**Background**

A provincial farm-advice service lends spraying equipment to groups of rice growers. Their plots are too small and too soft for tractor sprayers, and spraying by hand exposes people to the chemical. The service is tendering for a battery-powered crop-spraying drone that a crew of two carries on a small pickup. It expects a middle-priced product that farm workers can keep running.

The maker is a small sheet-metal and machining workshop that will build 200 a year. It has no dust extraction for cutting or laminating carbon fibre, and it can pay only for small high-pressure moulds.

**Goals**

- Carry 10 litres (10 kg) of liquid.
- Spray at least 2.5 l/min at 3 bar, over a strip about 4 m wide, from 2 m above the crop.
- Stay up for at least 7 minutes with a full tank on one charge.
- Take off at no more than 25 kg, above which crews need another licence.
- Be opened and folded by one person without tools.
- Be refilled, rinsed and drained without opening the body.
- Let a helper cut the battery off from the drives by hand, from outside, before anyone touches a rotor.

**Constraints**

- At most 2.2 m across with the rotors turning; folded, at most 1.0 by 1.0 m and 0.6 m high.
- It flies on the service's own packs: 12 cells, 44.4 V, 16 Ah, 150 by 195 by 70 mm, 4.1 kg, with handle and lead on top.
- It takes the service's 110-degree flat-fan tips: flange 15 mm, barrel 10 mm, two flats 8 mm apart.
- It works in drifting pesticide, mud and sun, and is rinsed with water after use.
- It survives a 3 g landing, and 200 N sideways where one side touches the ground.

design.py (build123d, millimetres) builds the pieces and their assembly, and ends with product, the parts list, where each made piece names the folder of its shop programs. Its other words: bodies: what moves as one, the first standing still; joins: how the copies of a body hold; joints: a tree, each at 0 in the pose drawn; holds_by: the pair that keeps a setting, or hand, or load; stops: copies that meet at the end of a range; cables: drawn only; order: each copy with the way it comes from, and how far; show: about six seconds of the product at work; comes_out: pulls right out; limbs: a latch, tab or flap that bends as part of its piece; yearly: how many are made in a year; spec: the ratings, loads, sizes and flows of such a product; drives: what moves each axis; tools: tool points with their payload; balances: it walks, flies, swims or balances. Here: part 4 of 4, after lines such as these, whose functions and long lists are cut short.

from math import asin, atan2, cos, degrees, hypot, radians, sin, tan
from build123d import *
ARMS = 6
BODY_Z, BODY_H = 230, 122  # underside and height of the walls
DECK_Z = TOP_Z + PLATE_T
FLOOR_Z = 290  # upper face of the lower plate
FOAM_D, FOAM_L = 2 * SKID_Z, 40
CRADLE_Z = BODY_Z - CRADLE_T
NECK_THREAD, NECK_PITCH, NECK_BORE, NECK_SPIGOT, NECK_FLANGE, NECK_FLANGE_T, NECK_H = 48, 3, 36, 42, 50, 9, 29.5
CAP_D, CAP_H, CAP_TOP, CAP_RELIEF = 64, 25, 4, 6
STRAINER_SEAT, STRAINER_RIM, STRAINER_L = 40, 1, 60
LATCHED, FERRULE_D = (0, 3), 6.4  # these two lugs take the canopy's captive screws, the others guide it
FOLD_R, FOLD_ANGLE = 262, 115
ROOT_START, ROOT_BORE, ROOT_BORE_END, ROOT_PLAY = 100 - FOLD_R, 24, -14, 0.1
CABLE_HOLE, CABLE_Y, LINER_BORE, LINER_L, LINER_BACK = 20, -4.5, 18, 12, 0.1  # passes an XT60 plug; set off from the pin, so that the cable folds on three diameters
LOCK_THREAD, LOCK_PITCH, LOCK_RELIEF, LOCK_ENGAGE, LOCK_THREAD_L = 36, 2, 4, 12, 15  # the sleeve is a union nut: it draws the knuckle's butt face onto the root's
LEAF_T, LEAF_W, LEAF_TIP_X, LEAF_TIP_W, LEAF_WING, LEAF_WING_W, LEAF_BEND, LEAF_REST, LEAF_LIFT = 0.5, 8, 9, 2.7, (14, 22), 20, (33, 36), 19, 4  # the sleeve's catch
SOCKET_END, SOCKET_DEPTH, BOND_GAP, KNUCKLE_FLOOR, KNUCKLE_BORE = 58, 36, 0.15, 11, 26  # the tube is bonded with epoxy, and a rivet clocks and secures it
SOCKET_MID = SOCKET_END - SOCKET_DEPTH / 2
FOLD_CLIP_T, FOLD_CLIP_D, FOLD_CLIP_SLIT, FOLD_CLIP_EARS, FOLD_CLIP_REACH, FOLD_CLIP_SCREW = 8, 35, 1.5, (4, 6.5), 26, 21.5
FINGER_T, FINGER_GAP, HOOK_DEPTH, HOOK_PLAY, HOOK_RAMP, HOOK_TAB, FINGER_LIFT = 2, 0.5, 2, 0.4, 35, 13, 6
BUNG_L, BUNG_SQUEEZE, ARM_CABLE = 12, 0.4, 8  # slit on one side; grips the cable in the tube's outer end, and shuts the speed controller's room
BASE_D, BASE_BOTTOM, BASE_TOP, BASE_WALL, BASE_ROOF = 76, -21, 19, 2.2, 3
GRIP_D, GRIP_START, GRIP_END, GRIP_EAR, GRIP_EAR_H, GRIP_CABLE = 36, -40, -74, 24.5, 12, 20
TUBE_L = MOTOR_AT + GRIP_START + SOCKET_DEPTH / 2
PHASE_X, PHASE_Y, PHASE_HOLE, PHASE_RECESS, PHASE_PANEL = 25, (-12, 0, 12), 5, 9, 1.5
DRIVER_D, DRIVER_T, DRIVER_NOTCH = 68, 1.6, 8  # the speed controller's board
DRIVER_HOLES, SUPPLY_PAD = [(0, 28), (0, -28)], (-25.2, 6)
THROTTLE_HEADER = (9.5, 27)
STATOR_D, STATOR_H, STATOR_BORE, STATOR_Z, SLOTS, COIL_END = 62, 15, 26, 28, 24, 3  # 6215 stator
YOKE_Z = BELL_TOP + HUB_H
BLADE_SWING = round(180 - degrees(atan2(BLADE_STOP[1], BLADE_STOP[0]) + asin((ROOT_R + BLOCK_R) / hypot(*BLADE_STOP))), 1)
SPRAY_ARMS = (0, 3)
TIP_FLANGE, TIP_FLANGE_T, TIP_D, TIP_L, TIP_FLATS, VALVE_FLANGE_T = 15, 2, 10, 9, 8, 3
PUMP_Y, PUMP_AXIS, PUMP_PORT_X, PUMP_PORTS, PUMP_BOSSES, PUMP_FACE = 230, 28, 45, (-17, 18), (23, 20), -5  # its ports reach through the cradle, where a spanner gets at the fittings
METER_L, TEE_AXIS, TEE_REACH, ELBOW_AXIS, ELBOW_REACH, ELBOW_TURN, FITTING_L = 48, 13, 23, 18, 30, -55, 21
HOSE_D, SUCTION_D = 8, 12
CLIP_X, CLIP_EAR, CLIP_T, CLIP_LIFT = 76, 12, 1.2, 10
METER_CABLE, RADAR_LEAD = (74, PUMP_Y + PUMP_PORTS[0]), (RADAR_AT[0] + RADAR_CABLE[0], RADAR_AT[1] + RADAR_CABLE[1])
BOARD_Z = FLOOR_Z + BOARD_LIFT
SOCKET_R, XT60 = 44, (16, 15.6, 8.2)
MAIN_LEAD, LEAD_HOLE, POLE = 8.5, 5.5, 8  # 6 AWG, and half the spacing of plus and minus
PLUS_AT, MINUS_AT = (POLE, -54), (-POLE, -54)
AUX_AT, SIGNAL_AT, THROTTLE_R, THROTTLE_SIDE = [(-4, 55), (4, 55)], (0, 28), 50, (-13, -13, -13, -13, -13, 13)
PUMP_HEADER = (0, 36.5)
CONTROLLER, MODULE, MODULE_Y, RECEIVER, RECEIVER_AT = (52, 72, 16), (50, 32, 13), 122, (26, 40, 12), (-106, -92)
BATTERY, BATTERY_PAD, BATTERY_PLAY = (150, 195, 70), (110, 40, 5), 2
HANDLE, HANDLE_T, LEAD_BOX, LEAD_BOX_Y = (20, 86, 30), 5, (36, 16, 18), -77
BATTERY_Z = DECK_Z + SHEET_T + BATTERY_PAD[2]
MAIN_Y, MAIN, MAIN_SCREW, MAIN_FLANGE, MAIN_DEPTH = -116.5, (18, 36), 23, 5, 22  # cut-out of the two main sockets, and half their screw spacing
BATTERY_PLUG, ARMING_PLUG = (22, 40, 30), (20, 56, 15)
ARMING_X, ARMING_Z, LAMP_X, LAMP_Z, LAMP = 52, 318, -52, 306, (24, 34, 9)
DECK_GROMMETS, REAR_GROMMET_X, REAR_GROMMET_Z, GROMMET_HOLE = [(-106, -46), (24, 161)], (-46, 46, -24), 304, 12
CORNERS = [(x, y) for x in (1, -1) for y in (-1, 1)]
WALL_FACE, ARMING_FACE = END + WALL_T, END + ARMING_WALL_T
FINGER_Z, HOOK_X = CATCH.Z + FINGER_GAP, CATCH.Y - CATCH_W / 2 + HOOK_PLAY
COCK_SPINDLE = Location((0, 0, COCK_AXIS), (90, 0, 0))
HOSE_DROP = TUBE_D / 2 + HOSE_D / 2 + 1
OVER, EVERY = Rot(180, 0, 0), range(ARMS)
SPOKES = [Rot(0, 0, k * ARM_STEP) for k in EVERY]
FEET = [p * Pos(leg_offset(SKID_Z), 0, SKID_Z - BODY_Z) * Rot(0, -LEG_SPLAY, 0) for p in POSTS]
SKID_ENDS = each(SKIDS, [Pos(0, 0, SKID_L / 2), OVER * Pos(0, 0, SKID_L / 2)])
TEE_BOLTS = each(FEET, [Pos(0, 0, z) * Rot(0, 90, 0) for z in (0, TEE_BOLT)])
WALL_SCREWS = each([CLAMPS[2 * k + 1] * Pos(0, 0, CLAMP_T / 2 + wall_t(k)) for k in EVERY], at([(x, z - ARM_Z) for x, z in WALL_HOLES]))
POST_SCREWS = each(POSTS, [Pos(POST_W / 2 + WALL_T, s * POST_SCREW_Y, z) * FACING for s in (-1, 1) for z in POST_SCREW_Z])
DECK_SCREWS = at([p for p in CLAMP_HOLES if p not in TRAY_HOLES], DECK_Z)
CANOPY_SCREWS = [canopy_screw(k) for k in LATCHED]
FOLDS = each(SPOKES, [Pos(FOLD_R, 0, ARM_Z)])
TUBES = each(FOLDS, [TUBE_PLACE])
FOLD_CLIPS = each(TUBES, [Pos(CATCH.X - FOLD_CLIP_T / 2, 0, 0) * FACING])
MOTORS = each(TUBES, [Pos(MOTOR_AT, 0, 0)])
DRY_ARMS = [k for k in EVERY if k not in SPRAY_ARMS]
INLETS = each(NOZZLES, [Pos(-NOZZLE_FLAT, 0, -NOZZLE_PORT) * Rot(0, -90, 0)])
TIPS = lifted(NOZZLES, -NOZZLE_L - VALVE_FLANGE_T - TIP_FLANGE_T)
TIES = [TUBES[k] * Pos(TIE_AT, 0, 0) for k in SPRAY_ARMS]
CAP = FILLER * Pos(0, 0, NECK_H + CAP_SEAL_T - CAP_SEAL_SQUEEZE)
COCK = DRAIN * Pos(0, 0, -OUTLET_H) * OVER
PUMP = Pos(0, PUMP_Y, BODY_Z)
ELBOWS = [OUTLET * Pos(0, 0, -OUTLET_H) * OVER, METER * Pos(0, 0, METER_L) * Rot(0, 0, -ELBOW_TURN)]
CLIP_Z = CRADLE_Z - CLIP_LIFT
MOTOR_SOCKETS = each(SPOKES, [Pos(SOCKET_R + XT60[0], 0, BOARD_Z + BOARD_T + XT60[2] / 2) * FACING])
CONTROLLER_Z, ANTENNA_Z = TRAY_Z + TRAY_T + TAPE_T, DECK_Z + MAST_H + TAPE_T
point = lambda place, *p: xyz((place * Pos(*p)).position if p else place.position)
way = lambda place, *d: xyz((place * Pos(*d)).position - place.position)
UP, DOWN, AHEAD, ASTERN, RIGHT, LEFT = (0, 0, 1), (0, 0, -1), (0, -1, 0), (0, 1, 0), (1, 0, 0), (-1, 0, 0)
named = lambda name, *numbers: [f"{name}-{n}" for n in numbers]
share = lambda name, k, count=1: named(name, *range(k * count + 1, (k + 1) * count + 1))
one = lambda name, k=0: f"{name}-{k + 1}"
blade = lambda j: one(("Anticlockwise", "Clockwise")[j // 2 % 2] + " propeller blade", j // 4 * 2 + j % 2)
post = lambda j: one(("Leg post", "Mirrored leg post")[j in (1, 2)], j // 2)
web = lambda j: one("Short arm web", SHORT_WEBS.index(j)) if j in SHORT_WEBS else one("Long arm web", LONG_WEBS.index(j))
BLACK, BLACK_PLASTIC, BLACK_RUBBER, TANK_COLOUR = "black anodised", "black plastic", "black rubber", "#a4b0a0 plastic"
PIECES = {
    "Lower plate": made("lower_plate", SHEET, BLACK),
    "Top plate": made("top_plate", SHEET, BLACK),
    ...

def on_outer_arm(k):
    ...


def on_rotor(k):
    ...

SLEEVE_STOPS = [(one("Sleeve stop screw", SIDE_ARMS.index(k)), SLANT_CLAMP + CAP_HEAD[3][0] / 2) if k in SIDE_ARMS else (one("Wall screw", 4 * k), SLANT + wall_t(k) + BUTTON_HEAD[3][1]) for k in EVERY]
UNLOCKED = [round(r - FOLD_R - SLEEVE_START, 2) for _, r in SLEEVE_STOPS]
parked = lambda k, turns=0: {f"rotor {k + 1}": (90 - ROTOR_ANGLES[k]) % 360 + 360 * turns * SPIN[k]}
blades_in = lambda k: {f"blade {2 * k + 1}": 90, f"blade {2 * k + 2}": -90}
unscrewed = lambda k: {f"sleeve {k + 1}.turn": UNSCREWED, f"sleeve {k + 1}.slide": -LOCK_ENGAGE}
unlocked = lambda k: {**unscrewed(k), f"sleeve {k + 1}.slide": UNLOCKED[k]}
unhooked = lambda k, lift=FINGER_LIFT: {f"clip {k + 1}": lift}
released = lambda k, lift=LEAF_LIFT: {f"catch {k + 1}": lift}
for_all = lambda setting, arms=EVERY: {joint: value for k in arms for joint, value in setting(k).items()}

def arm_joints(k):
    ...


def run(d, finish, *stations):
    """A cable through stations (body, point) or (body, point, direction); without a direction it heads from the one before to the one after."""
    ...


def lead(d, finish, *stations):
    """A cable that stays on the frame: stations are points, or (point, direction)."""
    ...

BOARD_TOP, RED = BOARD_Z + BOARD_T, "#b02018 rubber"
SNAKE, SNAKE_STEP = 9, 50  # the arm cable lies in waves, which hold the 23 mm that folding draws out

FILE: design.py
def arm_cables(k):
    arm, top, lay, side = f"arm {k + 1}", BASE_BOTTOM + DRIVER_T, CABLE_Y - 1, THROTTLE_SIDE[k]
    via = lambda body, place, p, d=RIGHT: (body, point(place, *p), way(place, *d))
    return [
        run(ARM_CABLE, BLACK_RUBBER, via("frame", MOTOR_SOCKETS[k], (0, 0, XT60[0]), UP), via("frame", FOLDS[k], (ROOT_START + 30, 0, 0)), via("frame", FOLDS[k], (ROOT_BORE_END - SNAKE_STEP, 7, 0)), via("frame", FOLDS[k], (ROOT_BORE_END, lay, 0)),
            via(arm, FOLDS[k], (-ROOT_BORE_END, lay, 0)), via(arm, FOLDS[k], (SOCKET_MID, -7, 0)), *[via(arm, TUBES[k], (n * SNAKE_STEP, -SNAKE * (-1) ** n, 0)) for n in range(1, 7)],
            via(arm, MOTORS[k], (GRIP_START - BUNG_L, 0, 0)), via(arm, MOTORS[k], (GRIP_START, 0, 0))),
        # its jacket ends at the bung: two 12 AWG cores go on to their pads, and the throttle pair to its header
        *[run(3.2, finish, via(arm, MOTORS[k], (GRIP_START, s * 2, -0.5)), via(arm, MOTORS[k], (SUPPLY_PAD[0], s * SUPPLY_PAD[1], top + 0.5), DOWN)) for s, finish in ((1, RED), (-1, BLACK_RUBBER))],
        run(2, "white plastic", via(arm, MOTORS[k], (GRIP_START, 0, 2.5)), via(arm, MOTORS[k], (-14, 20, 3), (0.8, 0.6, 0)), via(arm, MOTORS[k], (*THROTTLE_HEADER, top + 3), DOWN)),
        # at the other end the pair leaves the jacket behind the XT60, and has a two-pin plug of its own
        run(2, "white plastic", via("frame", SPOKES[k], (THROTTLE_R, side, BOARD_TOP + 3), UP), via("frame", SPOKES[k], (THROTTLE_R + 12, 0.7 * side, BOARD_TOP + 16), (1, -side / 40, 0)),
            via("frame", MOTOR_SOCKETS[k], (0.3 * side, XT60[2] / 2, XT60[0] - 2), AHEAD)),
        # each phase lead lies in a loop, so that cover and board can be laid beside the base for soldering
        *[run(3, "copper", via(arm, MOTORS[k], (PHASE_X, y, top + 1), (-1, 0, 0.4)), via(arm, MOTORS[k], (PHASE_X - 19, y, top + 5.4), LEFT), via(arm, MOTORS[k], (PHASE_X - 29, y, top + 15), UP),
              via(arm, MOTORS[k], (PHASE_X - 19, y, top + 24.6)), via(arm, MOTORS[k], (PHASE_X - 10, y, top + 24.6)), via(arm, MOTORS[k], (PHASE_X, y, top + 34.6), UP), via(arm, MOTORS[k], (PHASE_X, y, STATOR_Z - COIL_END), UP)) for y in PHASE_Y]]


def spray_hose(j, sag):
    k, side, y, z = SPRAY_ARMS[j], 1 - 2 * j, PUMP_Y + PUMP_PORTS[1], BODY_Z + PUMP_FACE - TEE_AXIS
    arm, out = f"arm {k + 1}", (side, 0, 0)
    return run(HOSE_D, "white plastic", ("frame", (PUMP_PORT_X + side * (TEE_REACH - 12), y, z), out), ("frame", (side * CLIP_X, y, CLIP_Z - HOSE_D / 2 - CLIP_T), out), *[("frame", p) for p in sag[:-1]],
               (arm, point(TIES[j], 0, 0, -HOSE_DROP), way(TIES[j], *RIGHT)), (arm, sag[-1]), (arm, point(INLETS[j], 0, 0, FITTING_L - 12), way(INLETS[j], *DOWN)))


FC_X, FC_Y, FC_Z, MODULE_Z = CONTROLLER[0] / 2, CONTROLLER[1] / 2, CONTROLLER_Z + CONTROLLER[2] / 2, FLOOR_Z + MODULE[2] / 2
MAIN_BACK, ARMING_BACK, UNDER_BOARD = DECK_Z - MAIN_DEPTH, MAIN_DEPTH - ARMING_FACE, BOARD_Z - MAIN_LEAD / 2
PLUG_TOP, LEAD_Z, LEAD_BEND = DECK_Z + MAIN_FLANGE + BATTERY_PLUG[2], BATTERY_Z + BATTERY[2] + 12, 29
through_deck = lambda j: ((*DECK_GROMMETS[j], DECK_Z), DOWN)
through_wall = lambda j: ((REAR_GROMMET_X[j], WALL_FACE, REAR_GROMMET_Z), ASTERN)
CABLES = [
    *[c for k in EVERY for c in arm_cables(k)],
    *[lead(MAIN_LEAD, finish, ((x, LEAD_BOX_Y - LEAD_BOX[1] / 2, LEAD_Z), AHEAD), ((x, MAIN_Y, LEAD_Z - LEAD_BEND), DOWN), ((x, MAIN_Y, PLUG_TOP), DOWN)) for finish, x in ((RED, POLE), (BLACK_RUBBER, -POLE))],
    # plus and minus, and the two leads of the arming socket, run side by side, so that their fields cancel
    lead(MAIN_LEAD, BLACK_RUBBER, ((-POLE, MAIN_Y, MAIN_BACK), DOWN), ((-POLE, MAIN_Y + 27, UNDER_BOARD - 1), ASTERN), ((*MINUS_AT, UNDER_BOARD), ASTERN)),
    lead(MAIN_LEAD, RED, ((POLE, MAIN_Y, MAIN_BACK), DOWN), ((30.4, -133.3, 303.5), (0.8, -0.6, 0)), ((ARMING_X, ARMING_BACK, ARMING_Z - POLE), AHEAD)),
    lead(MAIN_LEAD, RED, ((ARMING_X, ARMING_BACK, ARMING_Z + POLE), ASTERN), ((45, -145, 323), (-0.5, 0.86, -0.2)), ((17, -96, 308), (-0.5, 0.86, -0.2)), ((POLE, -66, UNDER_BOARD), ASTERN), ((*PLUS_AT, UNDER_BOARD), ASTERN)),
    lead(4, RED, ((*AUX_AT[1], BOARD_TOP + 2), ASTERN), ((10, MODULE_Y - MODULE[1] / 2, MODULE_Z), ASTERN)),
    lead(3, BLACK_RUBBER, ((19, MODULE_Y - MODULE[1] / 2, MODULE_Z), AHEAD), ((14, FC_Y, FC_Z), AHEAD)),
    lead(3, BLACK_RUBBER, ((*SIGNAL_AT, BOARD_TOP + 1.5), ASTERN), ((0, FC_Y + 14, (BOARD_TOP + FC_Z) / 2 + 1), UP), ((0, FC_Y, FC_Z), AHEAD)),
    lead(4, BLACK_RUBBER, ((*AUX_AT[0], BOARD_TOP + 2), ASTERN), (-12, 105, 311), (-20, 150, 307), through_wall(2), ((-44, PUMP_Y - 4, BODY_Z + PUMP_AXIS + 22.6), (0, 0.2, -1))),

    # the pump's speed pair leaves that jacket behind the XT30, and has a two-pin plug of its own
    lead(2, "white plastic", ((*PUMP_HEADER, BOARD_TOP + 6), (-1, 0.6, 0.3)), ((AUX_AT[0][0] - 2, AUX_AT[0][1] + 4, BOARD_TOP + 3), (0.6, 1, -0.3))),
    lead(3, BLACK_RUBBER, ((-20, FC_Y, FC_Z), ASTERN), (-22, 105, 322), (-40, 150, 309), through_wall(0), (-60, 208, 293), ((*RADAR_LEAD, 268), DOWN), ((*RADAR_LEAD, CRADLE_Z), DOWN)),
    lead(3, BLACK_RUBBER, ((21, FC_Y, FC_Z), ASTERN), (23, 105, 322), (38, 150, 309), through_wall(1), (62, 211, 298), ((*METER_CABLE, 272), DOWN), ((*METER_CABLE, 222), DOWN), ((PUMP_PORT_X + 15, METER_CABLE[1], 200), LEFT)),
    lead(3, BLACK_RUBBER, ((-14, -FC_Y, FC_Z), AHEAD), (-13, -85, 328), (-24, -118, 316), (-46, -146, 308), ((LAMP_X, -WALL_FACE, LAMP_Z), AHEAD)),
    lead(3, BLACK_RUBBER, ((RECEIVER_AT[0], RECEIVER_AT[1] + RECEIVER[1] / 2, DECK_Z + 9), ASTERN), ((DECK_GROMMETS[0][0], -58, DECK_Z + 13), ASTERN), through_deck(0), ((-92, -48, FC_Z), RIGHT), ((-FC_X, -24, FC_Z), RIGHT)),
    lead(3, BLACK_RUBBER, ((*DECK_GROMMETS[1], ANTENNA_Z), DOWN), through_deck(1), ((19, 146, FC_Z), (-0.3, -1, 0)), ((7, FC_Y, FC_Z), AHEAD)),
    lead(SUCTION_D, "white plastic", (point(ELBOWS[0], ELBOW_REACH - 12, 0, ELBOW_AXIS), RIGHT), (70, 5, 97), (100, 34, 122), (109, 78, 143), (96, 134, 155), (point(ELBOWS[1], ELBOW_REACH - 12, 0, ELBOW_AXIS), way(ELBOWS[1], *LEFT))),
    spray_hose(0, [(134, 242, 217), (208, 208, 238), (270, 125, 265), (345, 28, 293), (542, 0, 278)]),  # both bow aft, with slack for the whole fold
    spray_hose(1, [(-155, 270, 210), (-235, 272, 231), (-298, 195, 253), (-350, 55, 277), (-510, 0, 301)]),
]


# ---------------------------------------------------------------- order of assembly
put = lambda copies, towards, travel: {"put": [copies] if isinstance(copies, str) else copies, "from": list(towards), "travel": travel}
first = lambda copy: {"put": [copy]}
group = lambda name, *steps: {"group": name, "steps": list(steps)}


def driven(name, places, travel, which=None):
    """Screws or nuts, each along its own axis; those that point the same way go in one step."""
    ways = {}
    for j in which or range(len(places)):
        ways.setdefault(tuple(way(places[j], *UP)), []).append(one(name, j))
    return [put(copies, towards, travel) for towards, copies in ways.items()]


def arm_steps(k):
    up, down, out, my = way(MOTORS[k], *UP), way(MOTORS[k], *DOWN), way(MOTORS[k], *RIGHT), lambda name, count=1: share(name, k, count)
    bearing = lambda j: put([one("Bearing outer ring", j), one("Bearing inner ring", j)], down, 30)
    if k in SPRAY_ARMS:
        j = SPRAY_ARMS.index(k)
        under = [group(f"nozzle {k + 1}", first(one("Nozzle body", j)), put(one("Nozzle hanger", j), up, 10), put(share("Nozzle screw", j, 2), up, 35), put(one("Nozzle fitting", j), way(INLETS[j], *UP), 12),
                       put(one("Drip valve", j), down, 30), put(one("Spray tip", j), down, 8), put(one("Tip key", j), down, 12), put(one("Nozzle cap", j), down, 30)),
                 put(f"@nozzle {k + 1}", down, 10), put(share("Hanger screw", j, 4), down, 15)]
        tie = [put(one("Hose tie", j), out, TUBE_L)]
    else:
        under, tie = [put(share("Cover screw", DRY_ARMS.index(k), 4), down, 15)], []
    return [
        group(f"bell {k + 1}", first(one("Bell cap", k)), put(my("Motor shaft"), up, 45), put(my("Flux ring"), down, 10), put(my("Motor magnet ring"), down, 25)),  # balanced on its shaft with epoxy putty, which is left out
        group(f"controller {k + 1}", first(one("Motor cover", k)), put(my("Thermal gasket"), up, 5), put(my("Speed controller board"), up, 5), put(my("Board screw", 2), up, 10)),
        group(f"base {k + 1}", first(one("Motor base", k)), put(my("Phase grommet", 3) + my("Motor key"), up, 10)),
        group(f"knuckle {k + 1}", first(one("Arm knuckle", k)), put(one("Cable liner", 2 * k), way(FOLDS[k], *LEFT), 20), put(my("Arm tube"), out, SOCKET_DEPTH + 5), put(my("Sleeve catch"), UP, 10), put(my("Arm rivet"), UP, 12)),
        group(f"sleeve {k + 1}", first(one("Lock sleeve", k)), put(my("Sleeve O-ring"), way(FOLDS[k], *LEFT), 10)),
        group(f"drive {k + 1}", first(one("Stator carrier", k)), bearing(2 * k + 1), put(my("Bearing spacer"), down, 25), put(my("Inner spacer"), down, 25), bearing(2 * k), put(my("Motor stator"), up, 25), put(f"@bell {k + 1}", up, 40),
              put(f"@base {k + 1}", down, 10), put(my("Carrier screw", 4), down, 50), put(my("Retainer washer"), down, 45), put(my("Retainer screw"), down, 50), put(f"@controller {k + 1}", down, 15), *under),
        # The drive comes tested, with its lead and plugs, which pass tube and fold; the clip is clamped with the arms folded, so that its hook finds the slot
        group(f"arm {k + 1}", first(one("Arm root", k)), put(one("Cable liner", 2 * k + 1), way(FOLDS[k], *RIGHT), 20),
              put(f"@knuckle {k + 1}", way(FOLDS[k], *RIGHT), 15), put(my("Fold pin"), UP, 30), put(f"@sleeve {k + 1}", way(FOLDS[k], *LEFT), LOCK_ENGAGE - ROOT_START + 5),
              *tie, put(my("Fold clip"), out, TUBE_L / 2), put(my("Fold clip screw"), up, 15), put(my("Cable bung"), out, 15), put(f"@drive {k + 1}", out, 40), put(my("Grip screw", 2), up, 18)),
        put(f"@arm {k + 1}", way(FOLDS[k], *RIGHT), 110), put(my("Root screw", 2), UP, 30), put(my("Motor plug"), way(FOLDS[k], *RIGHT), 10)]


def propeller_steps(k):
    """The two blades are a pair, matched to 0.1 g, and the propeller is balanced on a mandrel before it goes on."""
    up, down, my = way(MOTORS[k], *UP), way(MOTORS[k], *DOWN), lambda name, count=1: share(name, k, count)
    washers = my("Friction washer", 4)
    return [
        group(f"propeller {k + 1}", first(one("Propeller hub", k)), put(my("Pivot bush", 2), up, 10), put(washers[::2], up, 10), put([blade(2 * k), blade(2 * k + 1)], up, 15), put(washers[1::2], up, 5), put(my("Blade wave spring", 2), up, 5),
              put(my("Hub strap"), up, 5), put(my("Pivot bolt", 2), up, 25), put(my("Pivot nut", 2), down, 12)),
        put(f"@propeller {k + 1}", up, 15), put(my("Hub screw", 2) + my("Strap screw", 2), up, 35)]


def leg_steps(j):
    (x, y), nuts = CORNERS[j], share("Post nut", j, 4)
    return [group(f"leg tube {j + 1}", first(one("Leg", j)), put(share("Leg sleeve", j, 2), (0, y, 0), 30)),
            group(f"leg {j + 1}", first(post(j)), *[{"put": nuts[high::2], "path": [[-3 * x, 0, 0], [0, 0, 30 * high - 15]]} for high in (0, 1)], put(share("Leg nut", j, 2), (0, -y, 0), 5),
                  put(f"@leg tube {j + 1}", way(FEET[j], *DOWN), 70), put(share("Leg bolt", j, 2), (0, y, 0), 40)),
            put(f"@leg {j + 1}", DOWN, BODY_H + 5), *[put([one("Post rivet", n), one("Post rivet mandrel", n)], (0, -y, 0), 12) for n in (2 * j, 2 * j + 1)]]


def clamp_steps(k):
    left = way(SPOKES[k], *ASTERN)
    return [*[group(f"clamp {2 * k + j + 1}", first(one("Root clamp", 2 * k + j)), put(one(name, k), DOWN, 15)) for j, name in enumerate(("Root key", "Clamp dowel"))],
            group(f"arm frame {k + 1}", first(web(2 * k)), *[put(f"@clamp {2 * k + j}", left, 15) for j in (1, 2)], put(web(2 * k + 1), left, 15)),
            put(f"@arm frame {k + 1}", UP, 10), put(share("Floor screw", k, 4), DOWN, 12)]


def skid_steps(j):
    feet, ends = (2 * j, 2 * j + 1), [way(SKID_ENDS[e], *UP) for e in (2 * j, 2 * j + 1)]
    bolts = lambda high: [put([one(name, 2 * f + high) for f in feet], way(TEE_BOLTS[4 * j], *towards), travel) for name, towards, travel in (("Tee bolt", UP, 45), ("Tee nut", DOWN, 12))]
    return [group(f"skid {j + 1}", first(one("Skid", j)), *[put(one("Skid tee", f), (0, CORNERS[f][1], 0), 95) for f in feet], *bolts(0),
                  *[put(one(name, 2 * j + e), ends[e], travel) for name, travel in (("Skid sleeve", FOAM_L + 5), ("Skid plug", 15)) for e in (0, 1)]),
            put(f"@skid {j + 1}", way(FEET[2 * j], *DOWN), 40), *bolts(1)]


wall_screws = lambda *arms: driven("Wall screw", WALL_SCREWS, 10, [4 * k + j for k in arms for j in range(4)])
every = lambda name, count: share(name, 0, count)
ORDER = [
    first("Lower plate-1"), *[s for j in range(4) for s in leg_steps(j)], *[s for k in EVERY for s in clamp_steps(k)], put(every("Board spacer", 4), UP, 10), put(share("Floor screw", ARMS, 4), DOWN, 12),
    group("power board", first("Power board-1"), put(every("Motor socket", ARMS) + every("Arm fuse", ARMS), UP, 10)), put("@power board", UP, 50), put(every("Tray standoff", 4), UP, 25),
    put("Controller tray-1", UP, 30), put(every("Standoff screw", 4), UP, 10), put("Controller tape-1", UP, 10), put(["Flight controller-1", "Power module-1"], UP, 70),
    put("Side wall-1", RIGHT, 10), put("Side wall-2", LEFT, 10), *wall_screws(0, 3), *driven("Post screw", POST_SCREWS, 10),
    group("cock", {"put": ["Drain cock-1", "Drain plug-1"]}),
    group("tank", first("Tank-1"), put("Filler neck-1", UP, 10), put(every("Outlet boss", 2), DOWN, 10), put("Hose elbow-1", DOWN, 15), put("@cock", DOWN, 15)), put(every("Tank pad", 2), DOWN, 10), put("@tank", DOWN, 400),
    group("arming wall", first("Right front wall-1"), put("Main socket-2", AHEAD, 25), put(named("Socket screw", 3, 4), ASTERN, 10), put("Wide tower trim-1", LEFT, 10)), put("@arming wall", AHEAD, 30),
    group("lamp wall", first("Left front wall-1"), put("Status lamp-1", AHEAD, 10), put("Tower trim-1", RIGHT, 10)), put("@lamp wall", AHEAD, 30),
    put("Rear wall-1", ASTERN, 30), *wall_screws(1, 2, 4, 5), put(every("Wall grommet", 2) + ["Pump grommet-1"], ASTERN, 10),
    *[s for k in EVERY for s in arm_steps(k)], put(every("Sleeve stop screw", 2), UP, 10), put("Filler gasket-1", UP, 35),
    *[group(f"lug {k + 1}", first(one("Canopy lug", k)), put(one("Lug nut", j), way(CANOPY_SCREWS[j], *DOWN), 5)) for j, k in enumerate(LATCHED)],
    group("deck", first("Top plate-1"), *[put(f"@lug {k + 1}" if k in LATCHED else one("Canopy lug", k), UP, 10) for k in EVERY], put(every("Deck grommet", 2) + ["Main socket-1", "Antenna mast-1"], UP, 25),
          put(every("Lug screw", 2 * ARMS) + named("Socket screw", 1, 2) + every("Mast screw", 3), DOWN, 10)),
    put("@deck", UP, 50), put(every("Deck screw", len(DECK_SCREWS)), UP, 12),
    group("cradle", first("Tank cradle-1"), put(every("Clinch nut", 4) + ["Cradle grommet-1"], UP, 10), put(["Pump body-1", "Pump rotor-1"], UP, 10), put(every("Pump screw", 4), DOWN, 15), put("Hose tee-1", DOWN, 15), put("Flow meter-1", DOWN, 15), put("Hose elbow-2", DOWN, 15),
          put(every("Clip spacer", 2) + ["Height radar-1"], DOWN, 10), put(every("Hose clip", 2), DOWN, 10), put(every("Clip screw", 2) + every("Radar screw", 2), DOWN, 22)),
    put("@cradle", DOWN, 290), put(share("Tie washer", 0, 4), UP, 10), put(every("Tie bolt", 4), UP, 145), put(share("Tie washer", 1, 4), DOWN, 20), put(every("Tie nut", 4), DOWN, 20), *skid_steps(0), *skid_steps(1),
    put(["Battery tray-1", "Radio receiver-1"], UP, 30), put(every("Tray screw", 4), UP, 12), put(every("Battery pad", 2), UP, 25), put("Antenna tape-1", UP, 5), put("Satellite antenna-1", UP, 5),
    put("Filler strainer-1", UP, STRAINER_L + 5), group("cap", first("Tank cap-1"), put("Cap seal-1", DOWN, 25), put("Cap vent-1", UP, 15)), put("@cap", UP, 25), put("Canopy seal-1", UP, 135),
    put("Battery-1", UP, 130), {"put": every("Battery strap", 2), "in_place": "threaded"}, put("Battery plug-1", UP, 15),
    put("Canopy-1", UP, 140), *driven("Canopy screw", CANOPY_SCREWS, 10), *[s for k in EVERY for s in propeller_steps(k)], put("Arming plug-1", AHEAD, 15),
]

product = {
    "name": "Six-rotor crop-spraying drone, 10 litres",
    "yearly": 200,
    "pieces": PIECES,
    "bodies": {
        "frame": ["Lower plate-1"],
        **{f"sleeve {k + 1}": [one("Lock sleeve", k), one("Sleeve O-ring", k)] for k in EVERY},
        **{f"arm {k + 1}": on_outer_arm(k) for k in EVERY},
        **{f"rotor {k + 1}": on_rotor(k) for k in EVERY},
        **{f"blade {j + 1}": [blade(j)] for j in range(2 * ARMS)},
        "pump rotor": ["Pump rotor-1"],
        "drain plug": ["Drain plug-1"],
        "tank cap": ["Tank cap-1", "Cap seal-1", "Cap vent-1"],
    },
    "joins": [
        *[[one(a, k), one(b, k), how] for k in EVERY for a, b, how in (
            ("Fold pin", "Arm root", "press"), ("Motor base", "Arm tube", "clamp"), ("Motor stator", "Stator carrier", "glue"), ("Motor magnet ring", "Flux ring", "glue"), ("Flux ring", "Bell cap", "glue"),
            ("Motor shaft", "Bell cap", "press"), ("Cable bung", "Arm tube", "press"), ("Arm tube", "Arm knuckle", "glue"), ("Motor key", "Motor base", "press"), ("Fold clip", "Arm tube", "clamp"))],
        *[[one(name, k), one("Root clamp", 2 * k + j), "press"] for k in EVERY for j, name in enumerate(("Root key", "Clamp dowel"))],
        *[[one("Bearing outer ring", j), one("Stator carrier", j // 2), "press"] for j in range(2 * ARMS)],
        *[[one(name, k), "Power board-1", "solder"] for name in ("Motor socket", "Arm fuse") for k in EVERY],
        *[[one(name, e), one("Skid", e // 2), "press"] for name in ("Skid sleeve", "Skid plug") for e in range(4)],
        *[[one("Hose tie", j), one("Arm tube", k), "clamp"] for j, k in enumerate(SPRAY_ARMS)],
        *[[one(a, j), b, how] for j in (0, 1) for a, b, how in (("Tank pad", "Lower plate-1", "glue"), ("Battery pad", "Battery tray-1", "glue"), ("Wall grommet", "Rear wall-1", "snap"), ("Deck grommet", "Top plate-1", "snap"))],
        ["Filler neck-1", "Tank-1", "weld"], ["Outlet boss-1", "Tank-1", "weld"], ["Outlet boss-2", "Tank-1", "weld"],  # spin-welded
        ["Filler strainer-1", "Filler neck-1", "rests"], ["Cap vent-1", "Tank cap-1", "snap"], ["Canopy seal-1", "Top plate-1", "glue"], ["Pump grommet-1", "Rear wall-1", "snap"], ["Cradle grommet-1", "Tank cradle-1", "snap"],
        *[[nut, "Tank cradle-1", "press"] for nut in every("Clinch nut", 4)],
        *[[one("Lug nut", j), one("Canopy lug", k), "press"] for j, k in enumerate(LATCHED)],
        ["Wide tower trim-1", "Right front wall-1", "glue"], ["Tower trim-1", "Left front wall-1", "glue"],
        *[[nut, post(j), "press"] for j in range(4) for nut in share("Post nut", j, 4) + share("Leg nut", j, 2)],
        *[[one("Leg sleeve", j), one("Leg", j // 2), "glue"] for j in range(8)],
        *[[one("Cable liner", j), one(("Arm knuckle", "Arm root")[j % 2], j // 2), "press"] for j in range(2 * ARMS)],
        *[[one("Phase grommet", j), one("Motor base", j // 3), "snap"] for j in range(3 * ARMS)],
        ["Controller tape-1", "Controller tray-1", "glue"], ["Flight controller-1", "Controller tape-1", "glue"], ["Antenna tape-1", "Antenna mast-1", "glue"], ["Satellite antenna-1", "Antenna tape-1", "glue"],
        ["Power module-1", "Lower plate-1", "glue"], ["Radio receiver-1", "Top plate-1", "glue"], ["Status lamp-1", "Left front wall-1", "glue"],  # on thin double-sided tape that is left out
        *[[one("Motor plug", k), one("Motor socket", k), "press"] for k in EVERY], ["Battery plug-1", "Main socket-1", "press"], ["Arming plug-1", "Main socket-2", "press"],  # their contact springs hold them, and a hand pulls them out
    ],
    "joints": [
        *[joint for k in EVERY for joint in arm_joints(k)],
        {"name": "pump", "type": "hinge", "on": "frame", "moves": "pump rotor", "at": point(PUMP, 0, 0, PUMP_AXIS), "axis": RIGHT},
        {"name": "drain", "type": "hinge", "on": "frame", "moves": "drain plug", "at": point(COCK * COCK_SPINDLE), "axis": ASTERN, "holds_by": ["Drain cock-1", "Drain plug-1"]},
        {"name": "tank cap", "type": "screw", "on": "frame", "moves": "tank cap", "at": point(CAP), "axis": UP, "pitch": NECK_PITCH, "range": [0, 360 * (CAP_H - CAP_TOP) / NECK_PITCH], "comes_out": True},
    ],
    "limbs": [{"name": f"clip {k + 1}", "of": one("Fold clip", k), "box": [[FOLD_CLIP_D / 2, -5, -1], [2 * HOOK_X, 15, FOLD_CLIP_T + 1]],
               "at": point(FOLD_CLIPS[k], FOLD_CLIP_D / 2, FINGER_Z + FINGER_T / 2, FOLD_CLIP_T / 2), "axis": way(FOLD_CLIPS[k], *UP), "range": [0, FINGER_LIFT]} for k in EVERY]
             + [{"name": f"catch {k + 1}", "of": one("Sleeve catch", k), "box": [[LEAF_TIP_X - 1, -LEAF_WING_W, LEAF_REST - 1], [LEAF_BEND[0], LEAF_WING_W, LEAF_REST + 2]],
                 "at": point(FOLDS[k], LEAF_BEND[0], 0, LEAF_REST + LEAF_T / 2), "axis": way(FOLDS[k], *ASTERN), "range": [0, LEAF_LIFT]} for k in EVERY],
    "stops": [
        *[{"joint": f"fold {k + 1}", "at": end, "between": [one("Arm knuckle", k), one("Arm root", k)]} for k in EVERY for end in (0, FOLD_ANGLE)],
        *[{"joint": f"sleeve {k + 1}.slide", "at": end, "between": [one("Lock sleeve", k), stop]} for k in EVERY for end, stop in ((0, one("Arm root", k)), (UNLOCKED[k], SLEEVE_STOPS[k][0]))],
        *[{"joint": f"blade {j + 1}", "at": end, "between": [blade(j), one("Propeller hub", j // 2)]} for j in range(2 * ARMS) for end in (-BLADE_SWING, BLADE_SWING)],
    ],
    "drives": [
        *[{"joint": f"rotor {k + 1}", "by": [one("Motor stator", k), one("Motor magnet ring", k)], "rated": 1.4, "peak": 3, "speed": 6500 * 6, "brake": False} for k in EVERY],
        {"joint": "pump", "by": ["Pump body-1", "Pump rotor-1"], "rated": 0.15, "peak": 0.3, "speed": 3000 * 6, "brake": False},
    ],
    "tools": [{"on": "Tank-1", "at": [0, 0, BODY_Z], "payload_kg": 10}],
    "balances": True,
    # Supply rails
    #     plugs and sockets bear 200 A lasting and 400 A peak. No main fuse lies in the drives' supply, since one that opened would drop the aircraft: each speed controller limits its current by its shunt, and an 80 A fuse on the power board guards each arm's cable.
    #   5 V, 3 A: power module, fed from a 5 A fused outlet of the power board -> flight controller, which passes it on to every sensor.
    #   10 V and 3.3 V, 0.1 A: made on each speed controller board for its gate drivers and processor.
    # Loads and inputs
    #   Rotor motors 1 to 6, 13 A each in hover, 60 A peak: three phase wires from the speed controller board in the motor base; its supply (2 x 12 AWG, XT60)
    #     and throttle pair run in the 8 mm arm cable. There are no brakes or encoders: the board reads the rotor's angle from the windings.
    #   Pump, 1.4 A: its own driver; 4 mm cable from the other 5 A fused outlet, with a speed pair from the power board's pump header.
    #   Six throttle signals and the pump's: 3 mm harness from the flight controller to the power board.
    #   Height radar, flow meter, status lamp, receiver, satellite antenna: a 3 mm cable each to the flight controller.
    #   Stop: the pilot disarms by radio; pulling the arming plug cuts every drive.
    "cables": CABLES,
    "order": ORDER,
    "show": [
        {"move": {**for_all(lambda k: parked(k, 6)), "pump": 2880}, "seconds": 3, "steady": True},
        {"move": for_all(released), "seconds": 0.3},
        {"move": {**for_all(blades_in), **for_all(unscrewed)}, "seconds": 0.9},
        {"move": {**for_all(unlocked), **for_all(unhooked)}, "seconds": 0.4},
        {"move": {f"fold {k + 1}": FOLD_ANGLE for k in EVERY}, "seconds": 1.8},
        {"move": {**for_all(lambda k: unhooked(k, 0)), **for_all(lambda k: released(k, 0))}, "seconds": 0.3},
    ],
    "spec": {
        "grams": 15000,
        "volts": 44.4,
        "loads": [{"on": "Propeller hub-1", "newtons": 110, "way": way(MOTORS[0], *UP), "at": point(MOTORS[0], 0, 0, YOKE_Z)}, {"in": "Nozzle body-1", "bar": 5}],  # full thrust; the pump against shut nozzles
        "flows": [{"of": "water", "bar": 3, "in": point(INLETS[j], 0, 0, FITTING_L - 2), "out": point(TIPS[j], 0, 0, 3 - TIP_L), "bore": 1} for j in (0, 1)],
    },
}
